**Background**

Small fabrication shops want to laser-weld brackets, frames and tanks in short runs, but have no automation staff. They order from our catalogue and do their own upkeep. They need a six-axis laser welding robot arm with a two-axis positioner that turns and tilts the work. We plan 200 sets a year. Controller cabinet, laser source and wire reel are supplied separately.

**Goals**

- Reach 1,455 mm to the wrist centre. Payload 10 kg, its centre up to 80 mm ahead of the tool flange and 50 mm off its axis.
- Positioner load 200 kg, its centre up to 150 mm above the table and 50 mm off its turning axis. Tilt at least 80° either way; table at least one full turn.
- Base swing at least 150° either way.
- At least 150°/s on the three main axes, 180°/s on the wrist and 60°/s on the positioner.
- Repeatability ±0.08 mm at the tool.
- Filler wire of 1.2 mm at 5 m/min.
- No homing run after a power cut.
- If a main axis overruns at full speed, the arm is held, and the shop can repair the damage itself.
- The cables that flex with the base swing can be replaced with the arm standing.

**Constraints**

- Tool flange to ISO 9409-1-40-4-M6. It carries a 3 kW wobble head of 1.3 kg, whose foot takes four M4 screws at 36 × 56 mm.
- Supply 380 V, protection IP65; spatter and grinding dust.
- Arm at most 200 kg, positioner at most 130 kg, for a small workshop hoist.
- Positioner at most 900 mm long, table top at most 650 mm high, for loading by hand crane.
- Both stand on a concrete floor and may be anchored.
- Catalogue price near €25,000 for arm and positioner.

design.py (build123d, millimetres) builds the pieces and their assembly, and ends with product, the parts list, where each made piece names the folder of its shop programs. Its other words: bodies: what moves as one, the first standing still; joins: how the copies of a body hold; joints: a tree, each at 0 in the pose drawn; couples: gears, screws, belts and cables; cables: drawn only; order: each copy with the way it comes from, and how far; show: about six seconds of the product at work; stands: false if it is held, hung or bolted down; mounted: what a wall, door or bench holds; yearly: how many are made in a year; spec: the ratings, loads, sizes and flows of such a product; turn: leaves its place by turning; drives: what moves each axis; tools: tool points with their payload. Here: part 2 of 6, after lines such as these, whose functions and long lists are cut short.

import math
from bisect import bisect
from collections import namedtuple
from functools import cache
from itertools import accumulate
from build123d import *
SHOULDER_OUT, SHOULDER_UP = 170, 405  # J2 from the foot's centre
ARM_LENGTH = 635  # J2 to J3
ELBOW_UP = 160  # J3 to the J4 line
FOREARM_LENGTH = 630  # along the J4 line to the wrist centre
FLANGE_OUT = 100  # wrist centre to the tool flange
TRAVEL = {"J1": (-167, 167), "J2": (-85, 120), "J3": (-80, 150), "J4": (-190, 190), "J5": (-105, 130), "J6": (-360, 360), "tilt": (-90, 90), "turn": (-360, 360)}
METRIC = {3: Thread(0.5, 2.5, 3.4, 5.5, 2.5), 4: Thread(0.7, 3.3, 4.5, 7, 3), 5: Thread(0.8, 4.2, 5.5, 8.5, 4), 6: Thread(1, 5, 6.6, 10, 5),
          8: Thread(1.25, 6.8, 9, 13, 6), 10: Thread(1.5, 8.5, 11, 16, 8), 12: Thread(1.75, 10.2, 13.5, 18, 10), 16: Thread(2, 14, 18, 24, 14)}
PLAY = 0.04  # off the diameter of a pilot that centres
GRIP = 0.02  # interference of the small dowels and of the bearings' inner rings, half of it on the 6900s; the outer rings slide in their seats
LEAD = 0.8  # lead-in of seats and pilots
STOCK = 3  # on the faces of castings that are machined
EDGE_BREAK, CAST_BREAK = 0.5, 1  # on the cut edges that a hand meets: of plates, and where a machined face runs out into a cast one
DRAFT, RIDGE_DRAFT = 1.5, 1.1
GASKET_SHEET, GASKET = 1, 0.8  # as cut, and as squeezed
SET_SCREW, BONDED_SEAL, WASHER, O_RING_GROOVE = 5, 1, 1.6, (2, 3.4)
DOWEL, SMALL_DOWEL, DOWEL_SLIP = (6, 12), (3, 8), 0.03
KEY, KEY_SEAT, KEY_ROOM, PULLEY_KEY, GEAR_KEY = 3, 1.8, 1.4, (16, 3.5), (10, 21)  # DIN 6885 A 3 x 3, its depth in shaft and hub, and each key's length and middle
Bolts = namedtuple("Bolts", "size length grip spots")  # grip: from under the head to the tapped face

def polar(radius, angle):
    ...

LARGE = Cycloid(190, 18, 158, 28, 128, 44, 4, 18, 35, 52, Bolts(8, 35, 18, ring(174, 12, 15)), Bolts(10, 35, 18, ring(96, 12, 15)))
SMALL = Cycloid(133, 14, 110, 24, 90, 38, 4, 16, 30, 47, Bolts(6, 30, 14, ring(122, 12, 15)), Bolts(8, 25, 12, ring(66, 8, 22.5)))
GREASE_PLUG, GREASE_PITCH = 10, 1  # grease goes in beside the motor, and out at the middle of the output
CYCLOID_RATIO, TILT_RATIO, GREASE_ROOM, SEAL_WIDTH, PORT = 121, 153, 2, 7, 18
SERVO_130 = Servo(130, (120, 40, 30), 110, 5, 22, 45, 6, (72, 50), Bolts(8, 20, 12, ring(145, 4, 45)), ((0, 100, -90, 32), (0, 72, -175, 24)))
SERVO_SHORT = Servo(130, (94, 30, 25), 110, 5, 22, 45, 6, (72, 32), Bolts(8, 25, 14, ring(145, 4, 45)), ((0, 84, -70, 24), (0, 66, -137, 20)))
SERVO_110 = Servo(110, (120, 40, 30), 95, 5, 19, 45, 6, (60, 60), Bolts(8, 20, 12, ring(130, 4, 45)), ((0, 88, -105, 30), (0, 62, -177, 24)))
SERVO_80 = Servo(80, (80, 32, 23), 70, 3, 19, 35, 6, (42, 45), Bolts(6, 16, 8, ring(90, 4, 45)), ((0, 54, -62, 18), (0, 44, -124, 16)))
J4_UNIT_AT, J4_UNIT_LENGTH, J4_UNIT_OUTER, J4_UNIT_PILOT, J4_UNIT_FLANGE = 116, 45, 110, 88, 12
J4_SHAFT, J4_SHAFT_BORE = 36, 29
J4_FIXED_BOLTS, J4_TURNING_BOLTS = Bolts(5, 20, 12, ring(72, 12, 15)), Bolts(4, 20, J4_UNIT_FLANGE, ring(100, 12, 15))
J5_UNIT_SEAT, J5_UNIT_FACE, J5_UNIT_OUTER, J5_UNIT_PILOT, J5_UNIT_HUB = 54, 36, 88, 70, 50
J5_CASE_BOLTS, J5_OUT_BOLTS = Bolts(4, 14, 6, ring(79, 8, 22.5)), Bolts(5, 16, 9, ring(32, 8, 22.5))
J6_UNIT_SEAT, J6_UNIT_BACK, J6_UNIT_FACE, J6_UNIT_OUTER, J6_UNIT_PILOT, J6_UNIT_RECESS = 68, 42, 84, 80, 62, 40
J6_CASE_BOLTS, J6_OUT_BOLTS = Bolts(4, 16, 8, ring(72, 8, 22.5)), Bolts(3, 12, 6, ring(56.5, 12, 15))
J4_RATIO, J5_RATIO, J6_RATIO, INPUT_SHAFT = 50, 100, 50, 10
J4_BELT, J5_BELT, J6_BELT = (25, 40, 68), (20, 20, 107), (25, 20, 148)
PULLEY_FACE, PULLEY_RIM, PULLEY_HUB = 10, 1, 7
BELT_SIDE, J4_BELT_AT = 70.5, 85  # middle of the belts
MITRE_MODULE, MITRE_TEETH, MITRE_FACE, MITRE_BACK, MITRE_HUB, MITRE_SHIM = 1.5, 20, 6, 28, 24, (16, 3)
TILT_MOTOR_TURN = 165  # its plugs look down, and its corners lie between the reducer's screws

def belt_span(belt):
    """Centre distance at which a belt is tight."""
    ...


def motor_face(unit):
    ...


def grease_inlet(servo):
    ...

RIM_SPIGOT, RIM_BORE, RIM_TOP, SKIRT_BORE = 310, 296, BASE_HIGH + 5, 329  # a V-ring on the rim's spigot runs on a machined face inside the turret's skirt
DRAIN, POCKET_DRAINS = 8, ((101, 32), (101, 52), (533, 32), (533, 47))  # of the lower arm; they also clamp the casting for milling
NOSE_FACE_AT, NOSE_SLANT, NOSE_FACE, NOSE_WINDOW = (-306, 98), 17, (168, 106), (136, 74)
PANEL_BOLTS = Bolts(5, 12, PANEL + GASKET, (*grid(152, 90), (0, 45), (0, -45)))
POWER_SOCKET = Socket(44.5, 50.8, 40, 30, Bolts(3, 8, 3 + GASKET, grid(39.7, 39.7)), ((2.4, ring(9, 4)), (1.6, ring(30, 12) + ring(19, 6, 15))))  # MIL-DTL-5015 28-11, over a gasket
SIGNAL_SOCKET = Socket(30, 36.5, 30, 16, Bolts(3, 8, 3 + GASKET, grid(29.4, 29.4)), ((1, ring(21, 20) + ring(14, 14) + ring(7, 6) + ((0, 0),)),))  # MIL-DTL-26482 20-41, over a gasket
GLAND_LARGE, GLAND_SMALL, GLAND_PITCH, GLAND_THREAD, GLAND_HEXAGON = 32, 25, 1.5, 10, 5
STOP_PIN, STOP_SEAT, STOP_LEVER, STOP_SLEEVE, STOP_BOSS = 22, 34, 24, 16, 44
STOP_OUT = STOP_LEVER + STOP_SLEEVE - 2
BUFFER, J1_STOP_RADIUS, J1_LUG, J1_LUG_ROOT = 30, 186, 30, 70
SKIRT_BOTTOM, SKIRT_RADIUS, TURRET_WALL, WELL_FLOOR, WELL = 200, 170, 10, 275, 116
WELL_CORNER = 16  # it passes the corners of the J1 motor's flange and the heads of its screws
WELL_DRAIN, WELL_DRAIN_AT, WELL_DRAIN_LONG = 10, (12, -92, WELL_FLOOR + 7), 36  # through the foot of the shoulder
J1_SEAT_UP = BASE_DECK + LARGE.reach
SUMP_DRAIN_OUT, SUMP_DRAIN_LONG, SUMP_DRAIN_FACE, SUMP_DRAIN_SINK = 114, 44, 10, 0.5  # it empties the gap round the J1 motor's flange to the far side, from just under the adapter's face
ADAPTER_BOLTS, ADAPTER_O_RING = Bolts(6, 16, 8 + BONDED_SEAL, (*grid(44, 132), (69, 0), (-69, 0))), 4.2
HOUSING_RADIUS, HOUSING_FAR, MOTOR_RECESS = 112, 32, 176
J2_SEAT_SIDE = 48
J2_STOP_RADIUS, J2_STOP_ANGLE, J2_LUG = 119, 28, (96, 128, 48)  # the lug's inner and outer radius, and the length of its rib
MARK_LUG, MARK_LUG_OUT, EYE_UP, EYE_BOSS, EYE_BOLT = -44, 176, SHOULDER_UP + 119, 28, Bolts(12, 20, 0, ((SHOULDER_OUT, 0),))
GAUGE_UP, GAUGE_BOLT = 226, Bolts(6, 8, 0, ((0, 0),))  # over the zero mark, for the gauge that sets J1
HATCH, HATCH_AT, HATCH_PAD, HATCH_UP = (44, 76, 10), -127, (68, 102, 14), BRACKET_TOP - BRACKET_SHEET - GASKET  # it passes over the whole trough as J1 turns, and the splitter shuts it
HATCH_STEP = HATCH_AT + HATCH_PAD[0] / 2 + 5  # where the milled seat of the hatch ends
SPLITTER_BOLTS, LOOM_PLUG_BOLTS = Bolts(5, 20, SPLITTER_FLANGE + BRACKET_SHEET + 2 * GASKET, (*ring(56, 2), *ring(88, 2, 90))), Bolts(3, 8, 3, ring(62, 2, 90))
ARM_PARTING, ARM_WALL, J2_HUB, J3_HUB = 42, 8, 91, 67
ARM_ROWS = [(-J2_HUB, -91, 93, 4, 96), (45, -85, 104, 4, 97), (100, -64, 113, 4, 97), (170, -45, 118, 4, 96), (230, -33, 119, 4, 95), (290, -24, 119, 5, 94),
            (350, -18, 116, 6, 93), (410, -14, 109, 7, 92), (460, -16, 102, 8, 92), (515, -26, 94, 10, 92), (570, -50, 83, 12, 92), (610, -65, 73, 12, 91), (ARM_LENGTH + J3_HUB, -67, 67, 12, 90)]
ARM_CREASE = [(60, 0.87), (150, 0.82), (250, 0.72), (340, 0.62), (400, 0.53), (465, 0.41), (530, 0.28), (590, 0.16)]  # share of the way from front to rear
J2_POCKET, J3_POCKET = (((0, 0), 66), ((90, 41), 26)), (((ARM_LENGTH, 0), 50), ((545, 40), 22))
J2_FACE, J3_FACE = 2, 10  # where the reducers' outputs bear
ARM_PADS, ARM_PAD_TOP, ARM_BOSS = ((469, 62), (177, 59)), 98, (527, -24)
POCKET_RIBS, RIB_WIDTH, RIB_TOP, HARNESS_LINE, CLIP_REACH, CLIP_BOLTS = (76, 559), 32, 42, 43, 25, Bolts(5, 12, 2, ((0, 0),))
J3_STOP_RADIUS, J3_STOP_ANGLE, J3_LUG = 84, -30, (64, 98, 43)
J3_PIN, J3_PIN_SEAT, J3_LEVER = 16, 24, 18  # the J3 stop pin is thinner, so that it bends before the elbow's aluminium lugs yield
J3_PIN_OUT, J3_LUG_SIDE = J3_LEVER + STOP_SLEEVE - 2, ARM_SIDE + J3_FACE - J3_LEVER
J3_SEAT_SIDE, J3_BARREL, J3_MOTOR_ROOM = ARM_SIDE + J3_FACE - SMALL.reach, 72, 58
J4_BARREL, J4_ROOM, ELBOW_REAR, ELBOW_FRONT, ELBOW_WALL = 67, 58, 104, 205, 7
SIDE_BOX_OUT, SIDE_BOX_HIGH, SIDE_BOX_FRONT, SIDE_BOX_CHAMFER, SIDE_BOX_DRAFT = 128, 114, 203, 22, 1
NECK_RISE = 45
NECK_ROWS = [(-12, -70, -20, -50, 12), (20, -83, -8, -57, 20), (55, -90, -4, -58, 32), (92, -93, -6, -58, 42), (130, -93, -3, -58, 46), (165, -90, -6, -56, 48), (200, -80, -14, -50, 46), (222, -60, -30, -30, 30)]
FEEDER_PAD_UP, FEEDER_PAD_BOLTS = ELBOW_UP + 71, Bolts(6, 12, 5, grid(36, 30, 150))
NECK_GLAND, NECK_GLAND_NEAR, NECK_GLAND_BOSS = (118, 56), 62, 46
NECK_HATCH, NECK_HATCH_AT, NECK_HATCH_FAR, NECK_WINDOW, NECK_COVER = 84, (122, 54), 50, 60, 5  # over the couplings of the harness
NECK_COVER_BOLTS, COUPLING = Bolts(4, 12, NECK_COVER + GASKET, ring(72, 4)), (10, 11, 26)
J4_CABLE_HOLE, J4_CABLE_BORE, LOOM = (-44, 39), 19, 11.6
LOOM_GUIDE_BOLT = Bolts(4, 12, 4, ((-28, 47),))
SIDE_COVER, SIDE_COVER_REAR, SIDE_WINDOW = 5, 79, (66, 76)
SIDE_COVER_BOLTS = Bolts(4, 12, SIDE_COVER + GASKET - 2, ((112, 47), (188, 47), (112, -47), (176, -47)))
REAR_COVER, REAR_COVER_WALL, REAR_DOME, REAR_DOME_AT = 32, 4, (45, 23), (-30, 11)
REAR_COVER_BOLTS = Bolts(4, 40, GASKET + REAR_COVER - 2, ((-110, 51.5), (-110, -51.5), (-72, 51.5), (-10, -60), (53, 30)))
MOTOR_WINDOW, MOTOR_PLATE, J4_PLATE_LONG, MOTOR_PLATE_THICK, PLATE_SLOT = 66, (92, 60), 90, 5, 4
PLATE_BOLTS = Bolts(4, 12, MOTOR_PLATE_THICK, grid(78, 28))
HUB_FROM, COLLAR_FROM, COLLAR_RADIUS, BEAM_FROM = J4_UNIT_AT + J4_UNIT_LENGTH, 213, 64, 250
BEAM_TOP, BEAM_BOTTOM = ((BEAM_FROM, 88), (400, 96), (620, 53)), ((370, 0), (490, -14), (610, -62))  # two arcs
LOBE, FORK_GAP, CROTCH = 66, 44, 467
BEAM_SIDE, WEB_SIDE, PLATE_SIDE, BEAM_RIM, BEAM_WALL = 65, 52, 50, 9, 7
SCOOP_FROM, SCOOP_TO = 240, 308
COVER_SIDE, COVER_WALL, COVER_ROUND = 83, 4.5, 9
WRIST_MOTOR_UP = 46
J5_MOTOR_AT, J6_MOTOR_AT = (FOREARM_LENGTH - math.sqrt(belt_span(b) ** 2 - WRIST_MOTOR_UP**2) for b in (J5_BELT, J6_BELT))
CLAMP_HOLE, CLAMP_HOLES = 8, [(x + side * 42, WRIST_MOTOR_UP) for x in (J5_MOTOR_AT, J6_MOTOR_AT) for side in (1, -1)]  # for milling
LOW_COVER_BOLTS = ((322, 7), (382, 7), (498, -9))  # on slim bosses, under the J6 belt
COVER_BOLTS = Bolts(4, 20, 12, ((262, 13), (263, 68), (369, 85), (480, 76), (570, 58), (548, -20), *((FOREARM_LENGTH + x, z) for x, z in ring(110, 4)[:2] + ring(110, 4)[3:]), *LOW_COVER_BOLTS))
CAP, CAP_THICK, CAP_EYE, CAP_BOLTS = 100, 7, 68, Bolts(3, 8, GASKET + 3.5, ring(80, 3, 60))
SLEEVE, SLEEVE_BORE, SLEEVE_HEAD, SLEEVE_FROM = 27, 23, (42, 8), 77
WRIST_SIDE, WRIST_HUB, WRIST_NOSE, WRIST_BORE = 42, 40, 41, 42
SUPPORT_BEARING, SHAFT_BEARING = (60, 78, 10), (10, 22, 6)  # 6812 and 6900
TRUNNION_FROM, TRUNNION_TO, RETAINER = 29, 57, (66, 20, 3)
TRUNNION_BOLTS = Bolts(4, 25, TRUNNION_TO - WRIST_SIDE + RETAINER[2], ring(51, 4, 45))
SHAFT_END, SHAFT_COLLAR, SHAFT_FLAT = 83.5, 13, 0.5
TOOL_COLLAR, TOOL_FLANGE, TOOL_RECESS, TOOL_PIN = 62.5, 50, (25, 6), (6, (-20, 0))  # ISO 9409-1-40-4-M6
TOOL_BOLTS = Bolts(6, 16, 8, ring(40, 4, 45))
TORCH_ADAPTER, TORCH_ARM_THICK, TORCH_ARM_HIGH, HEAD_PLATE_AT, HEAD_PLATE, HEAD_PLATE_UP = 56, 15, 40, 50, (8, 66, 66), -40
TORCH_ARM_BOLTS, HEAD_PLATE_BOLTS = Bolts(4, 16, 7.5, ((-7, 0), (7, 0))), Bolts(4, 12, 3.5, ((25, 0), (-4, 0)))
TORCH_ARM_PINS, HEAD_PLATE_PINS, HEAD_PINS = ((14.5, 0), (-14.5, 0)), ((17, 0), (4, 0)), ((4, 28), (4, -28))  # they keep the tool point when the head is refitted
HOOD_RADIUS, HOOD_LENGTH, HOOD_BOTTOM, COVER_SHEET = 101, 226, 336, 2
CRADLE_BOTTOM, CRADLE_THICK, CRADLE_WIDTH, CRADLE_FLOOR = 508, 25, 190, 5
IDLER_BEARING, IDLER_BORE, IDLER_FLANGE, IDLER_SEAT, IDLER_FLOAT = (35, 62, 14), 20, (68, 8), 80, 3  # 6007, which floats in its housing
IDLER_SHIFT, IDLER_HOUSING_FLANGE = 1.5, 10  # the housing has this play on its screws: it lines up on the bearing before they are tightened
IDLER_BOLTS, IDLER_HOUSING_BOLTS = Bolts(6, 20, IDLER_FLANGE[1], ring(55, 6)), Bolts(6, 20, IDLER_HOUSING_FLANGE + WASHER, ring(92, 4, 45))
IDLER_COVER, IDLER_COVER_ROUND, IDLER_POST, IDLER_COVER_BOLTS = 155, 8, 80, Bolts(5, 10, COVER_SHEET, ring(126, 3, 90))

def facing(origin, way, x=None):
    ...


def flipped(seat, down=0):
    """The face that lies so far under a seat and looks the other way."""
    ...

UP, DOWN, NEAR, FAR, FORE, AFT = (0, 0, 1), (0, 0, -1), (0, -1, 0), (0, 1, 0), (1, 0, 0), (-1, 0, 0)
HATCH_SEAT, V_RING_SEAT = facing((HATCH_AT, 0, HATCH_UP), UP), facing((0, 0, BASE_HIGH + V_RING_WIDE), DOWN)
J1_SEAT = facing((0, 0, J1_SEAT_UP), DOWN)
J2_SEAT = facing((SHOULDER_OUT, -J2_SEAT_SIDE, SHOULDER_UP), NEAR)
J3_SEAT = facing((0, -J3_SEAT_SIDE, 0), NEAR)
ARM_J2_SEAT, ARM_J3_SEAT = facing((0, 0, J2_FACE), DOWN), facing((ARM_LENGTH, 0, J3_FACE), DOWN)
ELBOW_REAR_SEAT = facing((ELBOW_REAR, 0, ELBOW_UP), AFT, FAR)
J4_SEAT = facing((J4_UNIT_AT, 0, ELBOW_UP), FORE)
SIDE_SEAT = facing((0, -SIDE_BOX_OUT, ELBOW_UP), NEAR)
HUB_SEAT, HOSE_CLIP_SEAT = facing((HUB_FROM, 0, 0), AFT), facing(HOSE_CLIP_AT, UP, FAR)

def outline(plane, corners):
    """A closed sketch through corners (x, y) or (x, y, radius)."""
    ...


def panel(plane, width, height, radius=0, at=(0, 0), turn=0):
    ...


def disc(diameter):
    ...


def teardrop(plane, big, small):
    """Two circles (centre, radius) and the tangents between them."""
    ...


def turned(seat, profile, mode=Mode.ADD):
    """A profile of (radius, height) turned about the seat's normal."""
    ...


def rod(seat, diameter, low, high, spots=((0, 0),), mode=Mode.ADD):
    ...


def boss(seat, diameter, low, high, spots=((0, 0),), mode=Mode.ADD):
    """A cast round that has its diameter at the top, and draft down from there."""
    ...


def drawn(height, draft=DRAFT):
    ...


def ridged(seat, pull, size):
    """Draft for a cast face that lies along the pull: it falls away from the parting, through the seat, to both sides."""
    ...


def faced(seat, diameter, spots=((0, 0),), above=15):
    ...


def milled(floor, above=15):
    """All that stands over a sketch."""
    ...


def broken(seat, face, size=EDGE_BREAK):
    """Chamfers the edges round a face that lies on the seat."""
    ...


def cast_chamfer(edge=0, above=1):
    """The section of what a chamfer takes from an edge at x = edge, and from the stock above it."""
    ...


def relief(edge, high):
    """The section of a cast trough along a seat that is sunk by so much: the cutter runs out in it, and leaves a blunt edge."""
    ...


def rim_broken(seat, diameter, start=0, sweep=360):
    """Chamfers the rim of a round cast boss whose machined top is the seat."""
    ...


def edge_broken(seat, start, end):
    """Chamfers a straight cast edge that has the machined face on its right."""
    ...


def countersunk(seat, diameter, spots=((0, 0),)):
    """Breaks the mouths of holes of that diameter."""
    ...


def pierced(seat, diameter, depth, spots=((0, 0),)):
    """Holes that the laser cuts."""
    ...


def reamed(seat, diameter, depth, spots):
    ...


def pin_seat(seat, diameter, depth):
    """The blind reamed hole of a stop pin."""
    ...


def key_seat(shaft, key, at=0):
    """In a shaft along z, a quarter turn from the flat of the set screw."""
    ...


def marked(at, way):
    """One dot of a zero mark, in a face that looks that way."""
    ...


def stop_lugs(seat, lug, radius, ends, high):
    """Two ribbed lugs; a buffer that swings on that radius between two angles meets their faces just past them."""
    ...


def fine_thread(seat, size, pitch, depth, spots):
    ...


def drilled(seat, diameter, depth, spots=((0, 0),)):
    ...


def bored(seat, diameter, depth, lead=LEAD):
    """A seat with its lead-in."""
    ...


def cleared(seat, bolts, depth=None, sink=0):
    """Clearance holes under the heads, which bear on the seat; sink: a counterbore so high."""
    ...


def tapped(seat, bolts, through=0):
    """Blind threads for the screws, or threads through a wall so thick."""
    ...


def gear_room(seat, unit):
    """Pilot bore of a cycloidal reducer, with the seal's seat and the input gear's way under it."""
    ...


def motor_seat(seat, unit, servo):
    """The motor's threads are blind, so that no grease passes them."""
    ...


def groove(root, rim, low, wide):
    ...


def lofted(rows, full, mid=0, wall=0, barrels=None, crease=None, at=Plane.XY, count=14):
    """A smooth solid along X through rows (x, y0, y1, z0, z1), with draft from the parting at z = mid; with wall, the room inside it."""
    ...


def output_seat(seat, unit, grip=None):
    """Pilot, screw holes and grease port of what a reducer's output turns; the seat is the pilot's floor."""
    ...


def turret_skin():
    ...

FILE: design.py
@cache
def turret_core():
    """The hollow under the skirt, the J1 gear room and the motor's well"""
    wall, lip, seat, shoulder = SKIRT_RADIUS - TURRET_WALL, RIM_SPIGOT / 2 + 2.5, J1_SEAT_UP - STOCK, J1_SEAT_UP + motor_face(LARGE) - STOCK
    with BuildPart() as core:
        turned(Plane.XY, [(0, 170), (SKIRT_RADIUS - 2, 170), (SKIRT_RADIUS - 2, SKIRT_BOTTOM), (lip, SKIRT_BOTTOM), (lip, SKIRT_BOTTOM + 12), (wall, 226, 8), (136, 239, 20), (116, 256, 4), (103, 256, 4), (101, seat), (LARGE.pilot / 2 - STOCK, seat), (LARGE.pilot / 2 - STOCK, shoulder), (0, shoulder)])
        extrude(panel(Plane.XY.offset(shoulder - 1), WELL, WELL, WELL_CORNER), 30)
        rod(Plane.XY, 22, shoulder - 1, WELL_FLOOR + 1, [grease_inlet(SERVO_110)])
        extrude(outline(Plane.XY.offset(WELL_FLOOR), [(WELL / 2, 125), (-150, 125), (-150, -WELL / 2), (WELL / 2, -WELL / 2, 12)]), 225)
        extrude(outline(Plane.XZ.offset(62), [(40, 284), (105, 284, 8), (105, 319, 8), (83, 338, 20), (64, 376, 6), (40, 376)]), -84)  # lightens the neck
        extrude(panel(HATCH_SEAT.offset(STOCK), HATCH_PAD[0] + 6, 140, 10), 20)  # over the hatch's pad
        extrude(outline(Plane.XZ, [(x, z + WELL_FLOOR - 3) for x, z in relief(HATCH_STEP, 4)]), 72, both=True)
        extrude(panel(HATCH_SEAT, *HATCH_PAD), -18, mode=Mode.SUBTRACT)  # for its threads
        extrude(panel(HATCH_SEAT.offset(STOCK + 1), *HATCH), -50)
    return core.part


def make_turret():
    with BuildPart() as turret:
        add(turret_skin())
        add(turret_core(), mode=Mode.SUBTRACT)
        faced(J1_SEAT, 216)
        bored(J1_SEAT, LARGE.pilot, motor_face(LARGE))
        tapped(J1_SEAT, LARGE.case)
        tapped(J1_SEAT.offset(-motor_face(LARGE)), ADAPTER_BOLTS)
        faced(J2_SEAT, LARGE.outer + 4)
        gear_room(J2_SEAT, LARGE)
        tapped(J2_SEAT, LARGE.case)
        motor = flipped(J2_SEAT, motor_face(LARGE))
        faced(motor, MOTOR_RECESS - 6)
        bored(motor, SERVO_130.pilot, SERVO_130.pilot_high + 0.5)
        motor_seat(motor, LARGE, SERVO_130)
        faced(V_RING_SEAT, SKIRT_BORE)
        milled(panel(facing((HATCH_STEP, 0, HATCH_UP + 13), AFT), 26, HATCH_PAD[1] + 24, 11), HATCH_PAD[0] + 12)
        tapped(HATCH_SEAT, SPLITTER_BOLTS)
        milled(panel(facing((SHOULDER_OUT, 18, EYE_UP + 13), NEAR), 70, 26, 11), 36)
        tapped(Plane.XY.offset(EYE_UP), EYE_BOLT)
        countersunk(Plane.XY.offset(EYE_UP), EYE_BOLT.size, EYE_BOLT.spots)
        drilled(facing(WELL_DRAIN_AT, NEAR), WELL_DRAIN, WELL_DRAIN_LONG)
        sump = facing((0, SUMP_DRAIN_OUT, J1_SEAT_UP + motor_face(LARGE) + DRAIN / 2 - SUMP_DRAIN_SINK), FAR)
        faced(sump, SUMP_DRAIN_FACE)
        drilled(sump, DRAIN, SUMP_DRAIN_LONG)
        gauge = facing((MARK_LUG, -MARK_LUG_OUT, GAUGE_UP), NEAR)
        tapped(gauge, GAUGE_BOLT)
        countersunk(gauge, GAUGE_BOLT.size)
        marked((MARK_LUG, -MARK_LUG_OUT, SKIRT_BOTTOM + 8), NEAR)  # J1
        marked((SHOULDER_OUT + HOUSING_RADIUS - 0.5, 10 - J2_SEAT_SIDE, SHOULDER_UP), FORE)  # J2
    return turret.part


# ================================================================ Lower arm
def arm_crease(x):
    k = min(max(bisect([row[0] for row in ARM_CREASE], x), 1), len(ARM_CREASE) - 1)
    (a, u), (b, v) = ARM_CREASE[k - 1], ARM_CREASE[k]
    return u + (v - u) * min(max((x - a) / (b - a), 0), 1), 4 * max(min((x - 40) / 100, (620 - x) / 60, 1), 0)


CLIP_SEATS = [facing((x, HARNESS_LINE - CLIP_REACH, RIB_TOP), UP, FAR) for x in POCKET_RIBS]
J2_STOP_AT = polar(J2_STOP_RADIUS, -J2_STOP_ANGLE)
J3_BUFFER_AT = (ARM_LENGTH - polar(J3_STOP_RADIUS, J3_STOP_ANGLE)[0], -polar(J3_STOP_RADIUS, J3_STOP_ANGLE)[1])
J2_BOSS, J3_BOSS = 160, 116  # that face the reducers
DRAIN_MOUTHS = (4, 4.2, 10.8, 11)  # the height of the arm's inner face at each drain
J2_STOP_SEAT, J3_BUFFER_SEAT = facing((*J2_STOP_AT, J2_FACE), DOWN), facing((*J3_BUFFER_AT, J3_FACE), DOWN)


@cache
def arm_skin():
    body = lofted(ARM_ROWS, 3.6, ARM_PARTING, barrels=(J2_HUB, J3_HUB), crease=arm_crease, count=40)
    inward = facing((0, 0, 0), DOWN)
    with BuildPart() as arm:
        add(body)
        boss(ARM_J2_SEAT, J2_BOSS, -30, LARGE.spigot + STOCK)
        boss(ARM_J3_SEAT, J3_BOSS, -24, SMALL.spigot + STOCK)
        for (x, y), face, wide in ((J2_STOP_AT, J2_FACE, STOP_BOSS), (J3_BUFFER_AT, J3_FACE, BUFFER + 4)):
            boss(inward, wide, -ARM_PARTING - 1, STOCK - face, [(x, -y)])
        turned(J3_BUFFER_SEAT.offset(-1.5), relief(BUFFER / 2 + 3, STOCK + 2), Mode.SUBTRACT)
        boss(Plane.XY, STOP_BOSS, ARM_PARTING - 1, J2_FACE + STOP_SEAT + 11, [J2_STOP_AT])  # under the pin's seat
        for at in ARM_PADS:  # for the clips of the laser source's hoses
            extrude(panel(Plane.XY.offset(80), 22, 44, 10, at), ARM_PAD_TOP - 80, taper=8)
        boss(inward, 18, -ARM_PARTING - 1, -J3_FACE - 2, [(ARM_BOSS[0], -ARM_BOSS[1])])
    return arm.part


@cache
def arm_core():
    """The hollow beam and both pockets, whose prints stand out of the outer face."""
    room = lofted(ARM_ROWS[2:-3], 3.6, ARM_PARTING, ARM_WALL)
    with BuildPart() as core:
        for pocket, floor in ((J2_POCKET, J2_FACE + LARGE.out.grip), (J3_POCKET, J3_FACE + SMALL.out.grip)):
            extrude(teardrop(Plane.XY.offset(floor + STOCK), *pocket), 105 - floor)
        for seat, unit in ((ARM_J2_SEAT, LARGE), (ARM_J3_SEAT, SMALL)):
            turned(flipped(seat, unit.out.grip), relief(unit.hub / 2 - 4, STOCK))
        add(room)
        for x in (88, 498):  # the harness passes here
            rod(facing((x, HARNESS_LINE - 2, 58), FORE), 42, 0, 50)
        for x in POCKET_RIBS:
            extrude(panel(Plane.XY, RIB_WIDTH, 160, 0, (x, 20)), RIB_TOP + 2, mode=Mode.SUBTRACT)
        rod(Plane.XY, STOP_BOSS, 0, J2_FACE + STOP_SEAT + 11, [J2_STOP_AT], Mode.SUBTRACT)  # for the stop pin's seat
    return core.part


def make_lower_arm():
    with BuildPart() as arm:
        add(arm_skin())
        add(arm_core(), mode=Mode.SUBTRACT)
        for seat, unit, rim, wide in ((ARM_J2_SEAT, LARGE, J2_BOSS, J2_BOSS + 8), (ARM_J3_SEAT, SMALL, J3_BOSS, J3_BOSS + 6)):
            faced(seat.offset(unit.spigot), wide)
            rim_broken(seat.offset(unit.spigot), rim)
            faced(flipped(seat, unit.out.grip), unit.hub - 8)
            output_seat(seat, unit)
            countersunk(flipped(seat, unit.out.grip), PORT)
        faced(J2_STOP_SEAT, STOP_BOSS + 2)
        rim_broken(J2_STOP_SEAT, STOP_BOSS)
        pin_seat(J2_STOP_SEAT, STOP_PIN, STOP_SEAT)
        faced(J3_BUFFER_SEAT, BUFFER + 6)
        pin_seat(J3_BUFFER_SEAT, J3_PIN, J3_PIN_SEAT)
        drilled(facing((0, 0, 0), DOWN), DRAIN, 30, [(x, -y) for x, y in POCKET_DRAINS])
        for (x, y), face in zip(POCKET_DRAINS, DRAIN_MOUTHS):
            countersunk(facing((x, y, face), DOWN, FAR), DRAIN)
        for seat in CLIP_SEATS:
            faced(seat, 22, above=4)
            tapped(seat, CLIP_BOLTS)
        tapped(Plane.XY.offset(ARM_PAD_TOP), Bolts(6, 0, 0, ARM_PADS), 20)
        countersunk(Plane.XY.offset(ARM_PAD_TOP), 6, ARM_PADS)
        marked((0, -J2_HUB, ARM_PARTING - 8), NEAR)  # J2
        marked((ARM_LENGTH, J3_HUB + 1, ARM_PARTING - 8), FAR)  # J3
    return arm.part


# ================================================================ Elbow
def side_box_outline(rear, inset=0):
    """Seen from the near side, about the J4 line."""
    front, top = SIDE_BOX_FRONT - inset, SIDE_BOX_HIGH / 2 - inset
    return [(rear, -top), (front - SIDE_BOX_CHAMFER, -top, 8), (front, SIDE_BOX_CHAMFER - top, 8), (front, top, max(12 - inset, 4)), (rear, top)]


NECK = Plane((0, 0, 0), (math.cos(math.radians(NECK_RISE)), 0, math.sin(math.radians(NECK_RISE))), NEAR)
NECK_SIDES = [(x, y0, y1, -far, -near) for x, y0, y1, near, far in NECK_ROWS]
NECK_CORE_END = (42, -88, -5, -27, 57)  # the neck's section where its hollow ends
NECK_GLAND_SEAT, NECK_HATCH_SEAT = facing((NECK_GLAND[0], -NECK_GLAND_NEAR, NECK_GLAND[1]), NEAR), facing((NECK_HATCH_AT[0], NECK_HATCH_FAR, NECK_HATCH_AT[1]), FAR)


@cache
def elbow_skin():
    neck = lofted(NECK_SIDES, 3.5, at=NECK)
    middle, axis = facing((0, 0, 0), NEAR), facing((0, 0, ELBOW_UP), FORE)
    with BuildPart() as barrel:
        rod(axis, 2 * J4_BARREL, ELBOW_REAR - STOCK, ELBOW_FRONT + STOCK)
        turned(axis.offset(ELBOW_FRONT), cast_chamfer(J4_BARREL, STOCK + 1), Mode.SUBTRACT)
        extrude(panel(Plane.XY.offset(ELBOW_UP + 50), 60, 52, 10, (150, 0)), FEEDER_PAD_UP + STOCK - ELBOW_UP - 50)
        for seat in (ELBOW_REAR_SEAT, axis.offset(ELBOW_FRONT), facing((150, 0, FEEDER_PAD_UP), UP)):
            ridged(seat.offset(STOCK), FAR, J4_BARREL + 1)
    with BuildPart() as elbow:
        add([neck, barrel.part])
        extrude(outline(SIDE_SEAT.offset(-SIDE_BOX_OUT), side_box_outline(ELBOW_REAR - STOCK - 2, -2)), SIDE_BOX_OUT + STOCK, taper=SIDE_BOX_DRAFT)
        boss(middle, 2 * J3_BARREL - 4, -1, J3_SEAT_SIDE + STOCK)
        stop_lugs(middle, J3_LUG, J3_STOP_RADIUS, [J3_STOP_ANGLE - 90 - end for end in TRAVEL["J3"]], J3_LUG_SIDE)
        tip = ELBOW_UP - J4_BARREL - 2.5  # the upper lug ends short of the rear face's cutter
        extrude(outline(Plane.YZ, [(2, tip), (-100, tip - drawn(102)), (-100, tip + 10), (2, tip + 10)]), 60, FORE, mode=Mode.SUBTRACT)
        boss(middle, NECK_GLAND_BOSS, 30, NECK_GLAND_NEAR + STOCK, [NECK_GLAND])
        boss(NECK_HATCH_SEAT, NECK_HATCH, 8 - NECK_HATCH_FAR, STOCK)
    return elbow.part


@cache
def elbow_core():
    """The J4 barrel, the motor's room and the neck, which is hollow down to the J3 barrel"""
    neck = lofted([NECK_CORE_END, *NECK_SIDES[2:-1]], 3.5, wall=ELBOW_WALL + 1, at=NECK, count=9) - Solid.make_cylinder(J3_BARREL + 2, 200, Plane.XZ.offset(-100))
    inner = J4_UNIT_AT + 3 + STOCK
    with BuildPart() as core:
        rod(facing((0, 0, ELBOW_UP), FORE), 2 * J4_ROOM, inner, ELBOW_FRONT + 40)
        extrude(outline(SIDE_SEAT.offset(-SIDE_BOX_OUT + 10), side_box_outline(inner, ELBOW_WALL)), SIDE_BOX_OUT - 10 - ELBOW_WALL)
        rod(SIDE_SEAT, 12, -17, 0, SIDE_COVER_BOLTS.spots, Mode.SUBTRACT)
        extrude(panel(SIDE_SEAT.offset(-10), *SIDE_WINDOW, 8, (inner + SIDE_WINDOW[0] / 2, 0)), 40)
        extrude(panel(ELBOW_REAR_SEAT.offset(25), MOTOR_WINDOW - 2, MOTOR_WINDOW, 6, (-belt_span(J4_BELT), 0)), -50)
        add(neck - Solid.make_box(300, 200, 200, Plane((0, -100, ELBOW_UP - J4_BARREL - 9))))
        extrude(panel(Plane.XY.offset(ELBOW_UP - J4_BARREL - 16), 42, 82, 10, (148, -8)), 60)  # the way up from the neck
        rod(NECK_HATCH_SEAT, NECK_WINDOW, -30, 30)
    return core.part


@cache
def j3_core():
    """The J3 gear room and the motor's recess, with a print at each end."""
    floor, back = J3_SEAT_SIDE - SMALL.back - GREASE_ROOM + STOCK, J3_SEAT_SIDE - motor_face(SMALL) - STOCK
    with BuildPart() as core:
        turned(facing((0, 0, 0), NEAR), [(0, -60), (J3_MOTOR_ROOM, -60), (J3_MOTOR_ROOM, back, 2), (14, back), (14, floor), (SMALL.pilot / 2 - STOCK, floor), (SMALL.pilot / 2 - STOCK, 90), (0, 90)])
    return core.part


J4_PLATE_SEAT = Plane((ELBOW_REAR, -belt_span(J4_BELT), ELBOW_UP), UP, AFT)


def rear_outline(plane, inset=0):
    """The J4 barrel and the motor's box, seen from the rear."""
    with BuildSketch(plane) as rear:
        Circle(J4_BARREL - inset)
        with Locations(((inset - SIDE_BOX_OUT) / 2, 0)):
            RectangleRounded(SIDE_BOX_OUT - inset, SIDE_BOX_HIGH - 2 * inset, 7 - inset)
        fillet([v for v in rear.vertices() if -60 < v.X < -10], 20 + inset)
    return rear.sketch


def make_elbow_housing():
    with BuildPart() as elbow:
        add(elbow_skin())
        add([elbow_core(), j3_core()], mode=Mode.SUBTRACT)
        faced(J3_SEAT, 2 * J3_BARREL - 2, above=32)
        rim_broken(J3_SEAT, 2 * J3_BARREL - 4, 86, 236)  # from lug to lug
        gear_room(J3_SEAT, SMALL)
        tapped(J3_SEAT, SMALL.case)
        motor = flipped(J3_SEAT, motor_face(SMALL))
        faced(motor, 2 * J3_MOTOR_ROOM - 5)
        bored(motor, SERVO_80.pilot, SERVO_80.pilot_high + 0.5)
        motor_seat(motor, SMALL, SERVO_80)
        faced(NECK_GLAND_SEAT, NECK_GLAND_BOSS + 2)
        rim_broken(NECK_GLAND_SEAT, NECK_GLAND_BOSS)
        fine_thread(NECK_GLAND_SEAT, GLAND_LARGE, GLAND_PITCH, 20, [(0, 0)])
        faced(NECK_HATCH_SEAT, NECK_HATCH + 2)
        tapped(NECK_HATCH_SEAT, NECK_COVER_BOLTS)
        faced(facing((ELBOW_FRONT, 0, ELBOW_UP), FORE), 400)
        faced(J4_SEAT.offset(3), J4_UNIT_PILOT + 8, above=STOCK + 1)
        bored(J4_SEAT.offset(3), J4_UNIT_PILOT, 3)
        milled(panel(ELBOW_REAR_SEAT, SIDE_BOX_OUT + J4_BARREL + 20, 2 * J4_BARREL + 4, 11, ((J4_BARREL - SIDE_BOX_OUT) / 2, 0)), 90)
        drilled(ELBOW_REAR_SEAT, J4_SHAFT + 8, J4_UNIT_AT - ELBOW_REAR)
        cleared(ELBOW_REAR_SEAT, J4_FIXED_BOLTS)
        drilled(ELBOW_REAR_SEAT, J4_CABLE_BORE, 24, [J4_CABLE_HOLE])
        tapped(ELBOW_REAR_SEAT, LOOM_GUIDE_BOLT)
        tapped(ELBOW_REAR_SEAT, REAR_COVER_BOLTS)
        tapped(J4_PLATE_SEAT, PLATE_BOLTS)
        milled(panel(SIDE_SEAT, 280, 280, 0, (150, 0)))
        lean = drawn(SIDE_BOX_OUT, SIDE_BOX_DRAFT)
        broken(SIDE_SEAT, Face(outline(SIDE_SEAT, side_box_outline(ELBOW_REAR - lean, -2)).wire().offset_2d(-lean)), CAST_BREAK)
        edge_broken(ELBOW_REAR_SEAT, *((-out, drawn(out, SIDE_BOX_DRAFT) - SIDE_BOX_HIGH / 2 - 2) for out in (50, SIDE_BOX_OUT + 1)))  # the box's top; the stop lug screens its underside
        tapped(SIDE_SEAT, SIDE_COVER_BOLTS)
        pad = Plane.XY.offset(FEEDER_PAD_UP)
        milled(panel(pad, 220, 220, 0, (150, 0)))
        tapped(pad, FEEDER_PAD_BOLTS)
        marked((1.5 - J3_BARREL, 8 - J3_SEAT_SIDE, 0), AFT)  # J3
        marked((ELBOW_FRONT - 6, J4_BARREL, ELBOW_UP), FAR)  # J4
    return elbow.part

# ================================================================ Forearm
def beam_outline(plane, inset=0):
    """Side view of the arched beam and its wrist lobe."""
    with BuildSketch(plane) as side:
        with BuildLine():
            ThreePointArc(*BEAM_TOP)
            Line(BEAM_TOP[2], BEAM_BOTTOM[2])
            ThreePointArc(*BEAM_BOTTOM)
            Polyline(BEAM_BOTTOM[0], (BEAM_FROM, 0), BEAM_TOP[0])
        make_face()
        with Locations((FOREARM_LENGTH, 0)):
            Circle(LOBE)
        for near, radius in ((BEAM_TOP[0], 24), ((BEAM_FROM, 0), 14), ((600, 58), 20), ((590, -52), 20), (BEAM_BOTTOM[0], 1500)):
            fillet(side.vertices().sort_by_distance((*near, 0))[0], radius)
        if inset:
            offset(amount=-inset)
    return side.sketch


def side_seat(out, side, x=0, z=0):
    """A face of the forearm, far (1) or near (-1); its x is the forearm's."""
    return facing((x, side * out, z), (0, side, 0))


def cover_bolts(side):
    return COVER_BOLTS._replace(spots=[(x, -side * z) for x, z in COVER_BOLTS.spots])


@cache
def forearm_skin():
    axis, web = facing((0, 0, 0), FORE), side_seat(WEB_SIDE, -1)
    high = BEAM_SIDE + STOCK - WEB_SIDE
    with BuildPart() as half:
        extrude(beam_outline(Plane.XZ), BEAM_SIDE + STOCK, taper=1)
        extrude(beam_outline(web.offset(high), BEAM_RIM), -high, taper=DRAFT, mode=Mode.SUBTRACT)  # the belt's room
        for spot in COVER_BOLTS.spots:
            boss(web, 10 if spot in LOW_COVER_BOLTS else 13, -1, high, [spot])
        boss(web, J5_UNIT_OUTER + 3, -1, TRUNNION_TO + STOCK - WEB_SIDE, [(FOREARM_LENGTH, 0)])
    with BuildPart() as collar:
        turned(axis, [(0, HUB_FROM - STOCK), (J4_UNIT_OUTER / 2 + 2, HUB_FROM - STOCK), (J4_UNIT_OUTER / 2 + 2, COLLAR_FROM - 2), (COLLAR_RADIUS, COLLAR_FROM - 2), (COLLAR_RADIUS, BEAM_FROM + 4), (COLLAR_RADIUS - 3, SCOOP_TO), (0, SCOOP_TO)])
        extrude(outline(Plane.XZ, [(SCOOP_FROM + 4, -COLLAR_RADIUS - 2), (SCOOP_TO - 2, 4), (BEAM_FROM + 6, 4), (BEAM_FROM + 6, 80), (SCOOP_TO + 10, 80), (SCOOP_TO + 10, -COLLAR_RADIUS - 2)]), 80, both=True, taper=-DRAFT, mode=Mode.SUBTRACT)
        ridged(HUB_SEAT.offset(STOCK), FAR, COLLAR_RADIUS)
    with BuildPart() as forearm:
        add([half.part, half.part.mirror(Plane.XZ), collar.part])
    return forearm.part


@cache
def fork_core():
    """The gap of the fork, and the two wrist bores."""
    with BuildPart() as core:
        extrude(outline(Plane.XY.offset(-95), [(CROTCH, FORK_GAP, 36), (CROTCH, -FORK_GAP, 36), (725, -FORK_GAP), (725, FORK_GAP)]), 215)
        rod(side_seat(0, 1, FOREARM_LENGTH), J5_UNIT_PILOT - 2 * STOCK, -85, 85)
    return core.part


@cache
def scoop_core():
    """The scoop under the beam; it is closed toward the hub, as the hoses of this head run outside."""
    with BuildPart() as core:
        rod(facing((0, 0, 0), FORE), 2 * COLLAR_RADIUS - 20, SCOOP_FROM, SCOOP_TO + 25)
        extrude(panel(Plane.XY.offset(-2), 800, 200), 80, mode=Mode.SUBTRACT)
    return core.part


@cache
def beam_core():
    """The motors' bay with its four windows, and the way from the hub"""
    with BuildPart() as core:
        extrude(beam_outline(side_seat(-FORK_GAP, -1), BEAM_WALL), 2 * FORK_GAP)
        extrude(panel(Plane.XY.offset(-100), 2 * (CROTCH - BEAM_WALL), 200), 220, mode=Mode.INTERSECT)
        for x in (J5_MOTOR_AT, J6_MOTOR_AT):
            extrude(panel(Plane.XZ, MOTOR_WINDOW, MOTOR_WINDOW - 2, 6, (x, WRIST_MOTOR_UP)), 90, both=True)
        turned(facing((0, 0, 0), FORE), [(0, HUB_FROM + 18), (46, HUB_FROM + 18, 6), (46, SCOOP_FROM - BEAM_WALL, 6), (0, SCOOP_FROM - BEAM_WALL)])
        extrude(panel(Plane.YZ.offset(SCOOP_FROM - 20), 56, 34, 12, (0, 26)), 50)
        rod(HOSE_CLIP_SEAT, 16, -18, 0, mode=Mode.SUBTRACT)
    return core.part


def make_forearm():
    with BuildPart() as forearm:
        add(forearm_skin())
        add([fork_core(), scoop_core(), beam_core()], mode=Mode.SUBTRACT)
        for side, motor, seat, bore in ((1, J5_MOTOR_AT, J5_UNIT_SEAT, J5_UNIT_PILOT), (-1, J6_MOTOR_AT, TRUNNION_TO, SUPPORT_BEARING[1] + GRIP)):
            milled(panel(side_seat(BEAM_SIDE, side, 470), 620, 360))
            tapped(side_seat(BEAM_SIDE, side), cover_bolts(side))
            plate = side_seat(PLATE_SIDE, side, motor, WRIST_MOTOR_UP)
            milled(panel(plate, MOTOR_PLATE[0] + PLATE_SLOT + 2, MOTOR_PLATE[1] + 3, 6), 20)
            tapped(plate, PLATE_BOLTS)
            faced(side_seat(seat, side, FOREARM_LENGTH), J5_UNIT_OUTER + 5)
            bored(side_seat(seat, side, FOREARM_LENGTH), bore, seat - FORK_GAP)
        drilled(side_seat(WEB_SIDE, -1), CLAMP_HOLE, 2 * WEB_SIDE, CLAMP_HOLES)
        tapped(side_seat(J5_UNIT_SEAT, 1, FOREARM_LENGTH), J5_CASE_BOLTS, J5_UNIT_SEAT - FORK_GAP)
        faced(HUB_SEAT, 300)
        with BuildSketch(HUB_SEAT.offset(HUB_FROM - COLLAR_FROM)) as round_hub:  # the V-ring sits here
            Circle(COLLAR_RADIUS + 16)
            Circle(J4_UNIT_OUTER / 2, mode=Mode.SUBTRACT)
        milled(round_hub.sketch, 60)
        bored(HUB_SEAT, J4_UNIT_PILOT, 3.5)
        bored(HUB_SEAT.offset(-3.5), SLEEVE_HEAD[0], SLEEVE_HEAD[1] - 0.3, 0.5)
        drilled(HUB_SEAT, SLEEVE_BORE + 1, 18)
        tapped(HUB_SEAT, J4_TURNING_BOLTS)
        tapped(HOSE_CLIP_SEAT, CLIP_BOLTS)
        marked((COLLAR_FROM + 6, COLLAR_RADIUS, 0), FAR)  # J4
        marked((FOREARM_LENGTH, -FORK_GAP - 4.5, LOBE - 0.5), UP)  # J5
    return forearm.part


@cache
def cover_casting(side):
    joint, high = side_seat(BEAM_SIDE + GASKET - STOCK, -1), COVER_SIDE - BEAM_SIDE - GASKET + STOCK
    with BuildPart() as cover:
        extrude(beam_outline(joint, 1), high, taper=DRAFT)
        fillet(cover.faces().sort_by(Axis.Y)[0].edges(), COVER_ROUND)
        with BuildPart(mode=Mode.SUBTRACT) as room:
            extrude(beam_outline(joint, 6), high - COVER_WALL, taper=DRAFT)
            fillet(room.faces().sort_by(Axis.Y)[0].edges(), 4)
        for x, z in COVER_BOLTS.spots:
            boss(flipped(joint.offset(high)), 11 if (x, z) in LOW_COVER_BOLTS else 14, 3, high, [(x, -z)])
        boss(joint, CAP - 2, high - 1, high + 2, [(FOREARM_LENGTH, 0)])
        if side > 0:
            mirror(about=Plane.XZ, mode=Mode.REPLACE)
    return cover.part


def forearm_cover(side):
    with BuildPart() as cover:
        add(cover_casting(side))
        milled(panel(flipped(side_seat(BEAM_SIDE + GASKET, side, 470)), 620, 360))
        cap = side_seat(COVER_SIDE, side, FOREARM_LENGTH)
        faced(cap, CAP + 1)
        bored(cap, CAP_EYE, COVER_WALL, 0.5)
        tapped(cap, CAP_BOLTS, COVER_WALL)
        cleared(side_seat(BEAM_SIDE + COVER_BOLTS.grip, side), cover_bolts(side), COVER_BOLTS.grip - GASKET, 8)
        countersunk(side_seat(COVER_SIDE, side), METRIC[COVER_BOLTS.size].head + 1, cover_bolts(side).spots)
    return cover.part


def make_near_cover():
    return forearm_cover(-1)


def make_far_cover():
    return forearm_cover(1)


# ================================================================ Wrist
J6_SEAT, WRIST_PLUG_SEAT = facing((J6_UNIT_SEAT, 0, 0), FORE, NEAR), facing((-WRIST_HUB, 0, 0), AFT)


@cache
def wrist_skin():
    with BuildPart() as wrist:
        rod(side_seat(0, 1), 2 * WRIST_HUB + 4, -WRIST_SIDE - STOCK, WRIST_SIDE + STOCK)
        rod(facing((0, 0, 0), FORE), 2 * WRIST_NOSE, 0, J6_UNIT_SEAT + STOCK)
        for seat in (side_seat(WRIST_SIDE, 1), side_seat(WRIST_SIDE, -1), J6_SEAT):
            ridged(seat.offset(STOCK), UP, 45)
    return wrist.part


@cache
def wrist_core():
    """The room of the mitre gears, which is packed with grease and closed with flange sealant"""
    with BuildPart() as core:
        rod(side_seat(0, -1), WRIST_BORE - 2 * STOCK, STOCK + J5_OUT_BOLTS.grip - J5_UNIT_FACE, 70)
        turned(facing((0, 0, 0), FORE), [(0, 0), (17, 0), (19, 24), (19, J6_UNIT_BACK + 2), (J6_UNIT_PILOT / 2 - STOCK, J6_UNIT_BACK + 2), (J6_UNIT_PILOT / 2 - STOCK, 95), (0, 95)])
    return core.part


def make_wrist_housing():
    with BuildPart() as wrist:
        add(wrist_skin())
        add(wrist_core(), mode=Mode.SUBTRACT)
        for side in (1, -1):
            faced(side_seat(WRIST_SIDE, side), 300)
        bored(side_seat(WRIST_SIDE, 1), J5_UNIT_HUB, WRIST_SIDE - J5_UNIT_FACE)
        drilled(side_seat(J5_UNIT_FACE, 1), METRIC[J5_OUT_BOLTS.size].clear, J5_OUT_BOLTS.grip, J5_OUT_BOLTS.spots)
        bored(side_seat(WRIST_SIDE, -1), WRIST_BORE, WRIST_SIDE + J5_UNIT_FACE - J5_OUT_BOLTS.grip)
        tapped(side_seat(WRIST_SIDE, -1), TRUNNION_BOLTS)
        faced(J6_SEAT, 300)
        bored(J6_SEAT, J6_UNIT_PILOT, J6_UNIT_SEAT - J6_UNIT_BACK + 1)
        tapped(J6_SEAT, J6_CASE_BOLTS)
        faced(WRIST_PLUG_SEAT, 16, above=4)
        fine_thread(WRIST_PLUG_SEAT, GREASE_PLUG, GREASE_PITCH, WRIST_HUB - WRIST_BORE / 2 + 1, [(0, 0)])  # to see the mesh and to grease it
        marked((0, 6 - WRIST_SIDE, WRIST_HUB + 2), UP)  # J5
        marked((J6_UNIT_SEAT - 6, 0, WRIST_NOSE), UP)  # J6
    return wrist.part


# ================================================================ Turned pieces
def motor_holder(unit, servo, outer, pocket):
    """Carries a motor behind a cycloidal reducer; z = 0 is the motor's face."""
    top, seal, pilot = unit.wall + pocket, unit.wall - SEAL_WIDTH - 0.5, servo.pilot_high + 0.5
    mouth = [(unit.pilot / 2 + LEAD, top), (unit.pilot / 2, top - LEAD), (unit.pilot / 2, unit.wall)] if pocket else []
    turned(Plane.XY, [(servo.pilot / 2 + LEAD, 0), (outer / 2 - LEAD, 0), (outer / 2, LEAD), (outer / 2, top - LEAD), (outer / 2 - LEAD, top), *mouth,
                      (unit.seal / 2 + LEAD, unit.wall), (unit.seal / 2, unit.wall - LEAD), (unit.seal / 2, seal), (unit.sleeve / 2 + 2.5, seal), (unit.sleeve / 2 + 2.5, pilot),
                      (servo.pilot / 2, pilot), (servo.pilot / 2, LEAD)])
    motor_seat(flipped(Plane.XY), unit, servo)


def make_motor_adapter():
    with BuildPart() as adapter:
        motor_holder(LARGE, SERVO_110, LARGE.pilot - 0.1, 0)
        groove(LARGE.pilot / 2 - O_RING_GROOVE[0], LARGE.pilot / 2, ADAPTER_O_RING - O_RING_GROOVE[1] / 2, O_RING_GROOVE[1])
        cleared(Plane.XY.offset(ADAPTER_BOLTS.grip - BONDED_SEAL), ADAPTER_BOLTS, ADAPTER_BOLTS.grip - BONDED_SEAL, LARGE.wall)
    return adapter.part


def make_tilt_cup():
    with BuildPart() as cup:
        motor_holder(LARGE, SERVO_SHORT, LARGE.outer, LARGE.back + GREASE_ROOM)
        spots = [tuple(Vector(spot).rotate(Axis.Z, TILT_MOTOR_TURN))[:2] for spot in LARGE.case.spots]
        cleared(flipped(Plane.XY), LARGE.case._replace(spots=spots), motor_face(LARGE))
    return cup.part


def make_turn_cup():
    with BuildPart() as cup:
        motor_holder(SMALL, SERVO_80, SMALL.outer + 1, SMALL.back + GREASE_ROOM - CRADLE_FLOOR)
        tapped(Plane.XY.offset(motor_face(SMALL) - CRADLE_FLOOR), TURN_CASE_BOLTS)
    return cup.part


def make_cable_sleeve():
    """Its head is captive between the forearm's hub and the J4 reducer's output"""
    head, seat = SLEEVE_HEAD[0] / 2 + 0.04, HUB_FROM + 3.2
    with BuildPart() as sleeve:
        turned(Plane.XY, [(SLEEVE_BORE / 2 + LEAD, SLEEVE_FROM), (SLEEVE / 2, SLEEVE_FROM), (SLEEVE / 2, seat), (head, seat), (head, seat + SLEEVE_HEAD[1] - LEAD), (head - LEAD, seat + SLEEVE_HEAD[1]),
                          (SLEEVE_BORE / 2, seat + SLEEVE_HEAD[1]), (SLEEVE_BORE / 2, SLEEVE_FROM + LEAD)])
    return sleeve.part


def make_trunnion():
    """Carries the wrist in its support bearing, and the cross shaft inside; z runs out from the wrist centre"""
    spigot, seat, bore = (WRIST_BORE - PLAY) / 2, (SUPPORT_BEARING[0] + GRIP) / 2, (SHAFT_BEARING[1] + GRIP / 2) / 2
    shoulder, floor = TRUNNION_TO - SUPPORT_BEARING[2], SHAFT_BEARINGS_AT[0] - SHAFT_FLOAT
    with BuildPart() as trunnion:
        turned(Plane.XY, [(bore - 1.5, TRUNNION_FROM), (spigot - LEAD, TRUNNION_FROM), (spigot, TRUNNION_FROM + LEAD), (spigot, WRIST_SIDE), (seat + 2.5, WRIST_SIDE), (seat + 2.5, shoulder), (seat, shoulder),
                          (seat, TRUNNION_TO - LEAD), (seat - LEAD, TRUNNION_TO), (bore + 0.5, TRUNNION_TO), (bore, TRUNNION_TO - 0.5), (bore, floor), (bore - 1.5, floor)])
        drilled(Plane.XY.offset(TRUNNION_TO), METRIC[TRUNNION_BOLTS.size].clear, TRUNNION_TO - WRIST_SIDE, TRUNNION_BOLTS.spots)
    return trunnion.part


SHAFT_BEARINGS_AT, SHAFT_FLOAT = (MITRE_BACK + MITRE_SHIM[1], TRUNNION_TO - SHAFT_BEARING[2]), 0.2  # the gear's thrust keeps the outer bearing on the retainer
MITRE_SCREW_AT, PULLEY_SCREW_AT = MITRE_BACK - 4.5, (PULLEY_FACE + PULLEY_HUB) / 2 + PULLEY_RIM


def make_cross_shaft():
    r, seat, collar, start = (INPUT_SHAFT - PLAY / 2) / 2, (INPUT_SHAFT + GRIP / 2) / 2, SHAFT_COLLAR / 2, 12
    long, low, high = SHAFT_BEARING[2], SHAFT_BEARINGS_AT[0] + SHAFT_BEARING[2], SHAFT_BEARINGS_AT[1]
    with BuildPart() as shaft:
        turned(Plane.XY, [(0, start), (r - 0.5, start), (r, start + 0.5), (r, low - long - 1), (seat, low - long), (seat, low), (collar, low),
                          (collar, high), (seat, high), (seat, high + long), (r, high + long + 1), (r, SHAFT_END - 0.5), (r - 0.5, SHAFT_END), (0, SHAFT_END)])
        for at in (MITRE_SCREW_AT, BELT_SIDE + PULLEY_SCREW_AT):  # flats for the set screws
            milled(panel(facing((INPUT_SHAFT / 2 - SHAFT_FLAT, 0, at), FORE), 6, 16, 2.9), 2)
        key_seat(INPUT_SHAFT, GEAR_KEY)
        key_seat(INPUT_SHAFT, PULLEY_KEY, BELT_SIDE)
    return shaft.part


def bending_pin(diameter, seat, out):
    """z = 0 is the mouth of its seat. Medium retaining compound holds it there, so that a bent one can be drawn"""
    r = (diameter - PLAY) / 2
    with BuildPart() as pin:
        turned(Plane.XY, [(0, -seat), (r - 0.5, -seat), (r, 0.5 - seat), (r, out - LEAD), (r - LEAD, out), (0, out)])
    return pin.part


def make_stop_pin():
    return bending_pin(STOP_PIN, STOP_SEAT, STOP_OUT)


def make_j3_stop_pin():
    return bending_pin(J3_PIN, J3_PIN_SEAT, J3_PIN_OUT)


TOOL_SEAT = Plane.XY.offset(FLANGE_OUT)


def make_tool_flange():
    """ISO 9409-1-40-4-M6; z runs out from the wrist centre."""
    spigot, collar, nose, recess = (J6_UNIT_RECESS - PLAY) / 2, TOOL_COLLAR / 2, (TOOL_FLANGE - PLAY / 2) / 2, TOOL_RECESS[0] / 2
    step, floor = J6_UNIT_FACE + J6_OUT_BOLTS.grip, FLANGE_OUT - TOOL_RECESS[1]
    with BuildPart() as flange:
        turned(Plane.XY, [(8, J6_UNIT_FACE - 2), (spigot - 0.5, J6_UNIT_FACE - 2), (spigot, J6_UNIT_FACE - 1.5), (spigot, J6_UNIT_FACE), (collar, J6_UNIT_FACE), (collar, step), (nose, step), (nose, FLANGE_OUT - 0.5),
                          (nose - 0.5, FLANGE_OUT), (recess + 0.5, FLANGE_OUT), (recess, FLANGE_OUT - 0.5), (recess, floor), (8, floor)])
        cleared(Plane.XY.offset(step), J6_OUT_BOLTS)
        tapped(TOOL_SEAT, TOOL_BOLTS)
        reamed(TOOL_SEAT, TOOL_PIN[0], FLANGE_OUT - J6_UNIT_FACE + 2, [TOOL_PIN[1]])  # 6 H7; retaining compound holds the dowel
        marked((nose, 0, FLANGE_OUT - 5), FORE)  # J6
    return flange.part


def make_torch_adapter():
    spigot, rim = (TOOL_RECESS[0] - PLAY) / 2, TORCH_ADAPTER / 2
    with BuildPart() as adapter:
        turned(Plane.XY, [(0, -4), (spigot - 0.5, -4), (spigot, -3.5), (spigot, 0), (rim, 0), (rim, TOOL_BOLTS.grip - 0.5), (rim - 0.5, TOOL_BOLTS.grip), (0, TOOL_BOLTS.grip)])
        cleared(Plane.XY.offset(TOOL_BOLTS.grip), TOOL_BOLTS)
        reamed(Plane.XY.offset(TOOL_BOLTS.grip), TOOL_PIN[0] + DOWEL_SLIP, TOOL_BOLTS.grip, [TOOL_PIN[1]])
        reamed(Plane.XY.offset(TOOL_BOLTS.grip), SMALL_DOWEL[0] + DOWEL_SLIP, TOOL_BOLTS.grip, TORCH_ARM_PINS)
        cleared(flipped(Plane.XY.offset(TOOL_BOLTS.grip), TORCH_ARM_BOLTS.grip), TORCH_ARM_BOLTS, sink=4.5)
    return adapter.part


def make_wrist_cap():
    spigot = CAP_EYE / 2 - 0.1
    with BuildPart() as cap:
        turned(Plane.XY, [(0, -2), (spigot - 0.5, -2), (spigot, -1.5), (spigot, 0), (CAP / 2, 0), (CAP / 2, CAP_THICK - 2.5), (CAP / 2 - 1, CAP_THICK - 1), (CAP / 2 - 3.5, CAP_THICK), (0, CAP_THICK)])
        faced(facing((0, 0, 4), DOWN), CAP_EYE - 6)  # room for the pulley's hub
        cleared(Plane.XY.offset(CAP_BOLTS.grip - GASKET), CAP_BOLTS, sink=CAP_THICK)
    return cap.part


IDLER_SHOULDER, CIRCLIP = 23, (33, 1.6, 1.5)


def make_idler_shaft():
    """z runs out from the cradle's cheek; the groove is for a circlip DIN 471 35"""
    bore, seat, flange, end = IDLER_BORE / 2, (IDLER_BEARING[0] + GRIP) / 2, IDLER_FLANGE[0] / 2, IDLER_SHOULDER + IDLER_BEARING[2]
    spigot = (IDLER_BEARING[0] - PLAY) / 2
    with BuildPart() as shaft:
        turned(Plane.XY, [(bore, -5), (spigot - LEAD, -5), (spigot, LEAD - 5), (spigot, 0), (flange, 0), (flange, IDLER_FLANGE[1]), (seat + 3, IDLER_FLANGE[1]), (seat + 3, IDLER_SHOULDER), (seat, IDLER_SHOULDER),
                          (seat, end + 7 - LEAD), (seat - LEAD, end + 7), (bore + LEAD, end + 7), (bore, end + 7 - LEAD)])
        groove(CIRCLIP[0] / 2, seat, end, CIRCLIP[1])
        cleared(Plane.XY.offset(IDLER_FLANGE[1]), IDLER_BOLTS)
    return shaft.part


def make_idler_housing():
    bore, body, flange, top = (IDLER_BEARING[1] + PLAY) / 2, IDLER_SEAT / 2, 52, IDLER_HOUSING_FLANGE
    with BuildPart() as housing:
        turned(Plane.XY, [(bore + LEAD, -21), (body - LEAD, -21), (body, LEAD - 21), (body, 0), (flange, 0), (flange, top - LEAD), (flange - LEAD, top), (bore - 2.5, top), (bore - 2.5, IDLER_FLOAT), (bore, IDLER_FLOAT), (bore, LEAD - 21)])
        drilled(Plane.XY.offset(top), IDLER_HOUSING_BOLTS.size + IDLER_SHIFT, top, IDLER_HOUSING_BOLTS.spots)
    return housing.part


def make_idler_cover():
    r, t, top = IDLER_COVER / 2, COVER_SHEET, IDLER_POST + COVER_SHEET
    with BuildPart() as cover:
        turned(Plane.XY, [(r - t, 0.5), (r, 0.5), (r, top, IDLER_COVER_ROUND), (0, top), (0, top - t), (r - t, top - t, IDLER_COVER_ROUND - t)])
        cleared(Plane.XY.offset(top), IDLER_COVER_BOLTS)
    return cover.part


# ================================================================ Plates, gaskets and covers of the arm
def gasket(sketch, hole, bolts):
    with BuildPart() as sheet:
        extrude(sketch, GASKET_SHEET)
        extrude(hole, GASKET_SHEET, mode=Mode.SUBTRACT)
        pierced(Plane.XY.offset(GASKET_SHEET), METRIC[bolts.size].clear, GASKET_SHEET, bolts.spots)
    return sheet.part


def inside_rim(inside, bolts, land):
    """What a gasket leaves open: all within its rim but the lands round the screws."""
    with BuildSketch() as room:
        add(inside)
        with Locations(*bolts.spots):
            Circle(land / 2, mode=Mode.SUBTRACT)
        offset(amount=-2)
        offset(amount=2)  # rounds the corners
    return room.sketch


def make_panel_gasket():
    return gasket(panel(Plane.XY, *NOSE_FACE, 6), panel(Plane.XY, *NOSE_WINDOW, 8), PANEL_BOLTS)


def socket_gasket(socket):
    return gasket(panel(Plane.XY, socket.flange, socket.flange, 4), disc(socket.back), socket.bolts)


def make_socket_gasket():
    return socket_gasket(SIGNAL_SOCKET)


def make_power_gasket():
    return socket_gasket(POWER_SOCKET)


def make_forearm_gasket():
    return gasket(beam_outline(Plane.XY, 1.2), inside_rim(beam_outline(Plane.XY, 7), COVER_BOLTS, 14), COVER_BOLTS)


def make_cap_gasket():
    return gasket(disc(CAP - 4), disc(CAP_EYE), CAP_BOLTS)


def make_rear_gasket():
    return gasket(rear_outline(Plane.XY), inside_rim(rear_outline(Plane.XY, REAR_COVER_WALL), REAR_COVER_BOLTS, 10), REAR_COVER_BOLTS)


def make_hatch_gasket():
    return gasket(panel(Plane.XY, *HATCH_PAD), panel(Plane.XY, *HATCH), SPLITTER_BOLTS)


def make_neck_gasket():
    return gasket(disc(NECK_HATCH), disc(NECK_WINDOW), NECK_COVER_BOLTS)


def make_neck_cover():
    """With its gland slackened it slides back along the leads, and lays the couplings open"""
    top = Plane.XY.offset(NECK_COVER)
    with BuildPart() as cover:
        rod(Plane.XY, NECK_HATCH, 0, NECK_COVER)
        pierced(top, METRIC[NECK_COVER_BOLTS.size].clear, NECK_COVER, NECK_COVER_BOLTS.spots)
        fine_thread(top, GLAND_SMALL, GLAND_PITCH, NECK_COVER, [(0, 0)])
    return cover.part
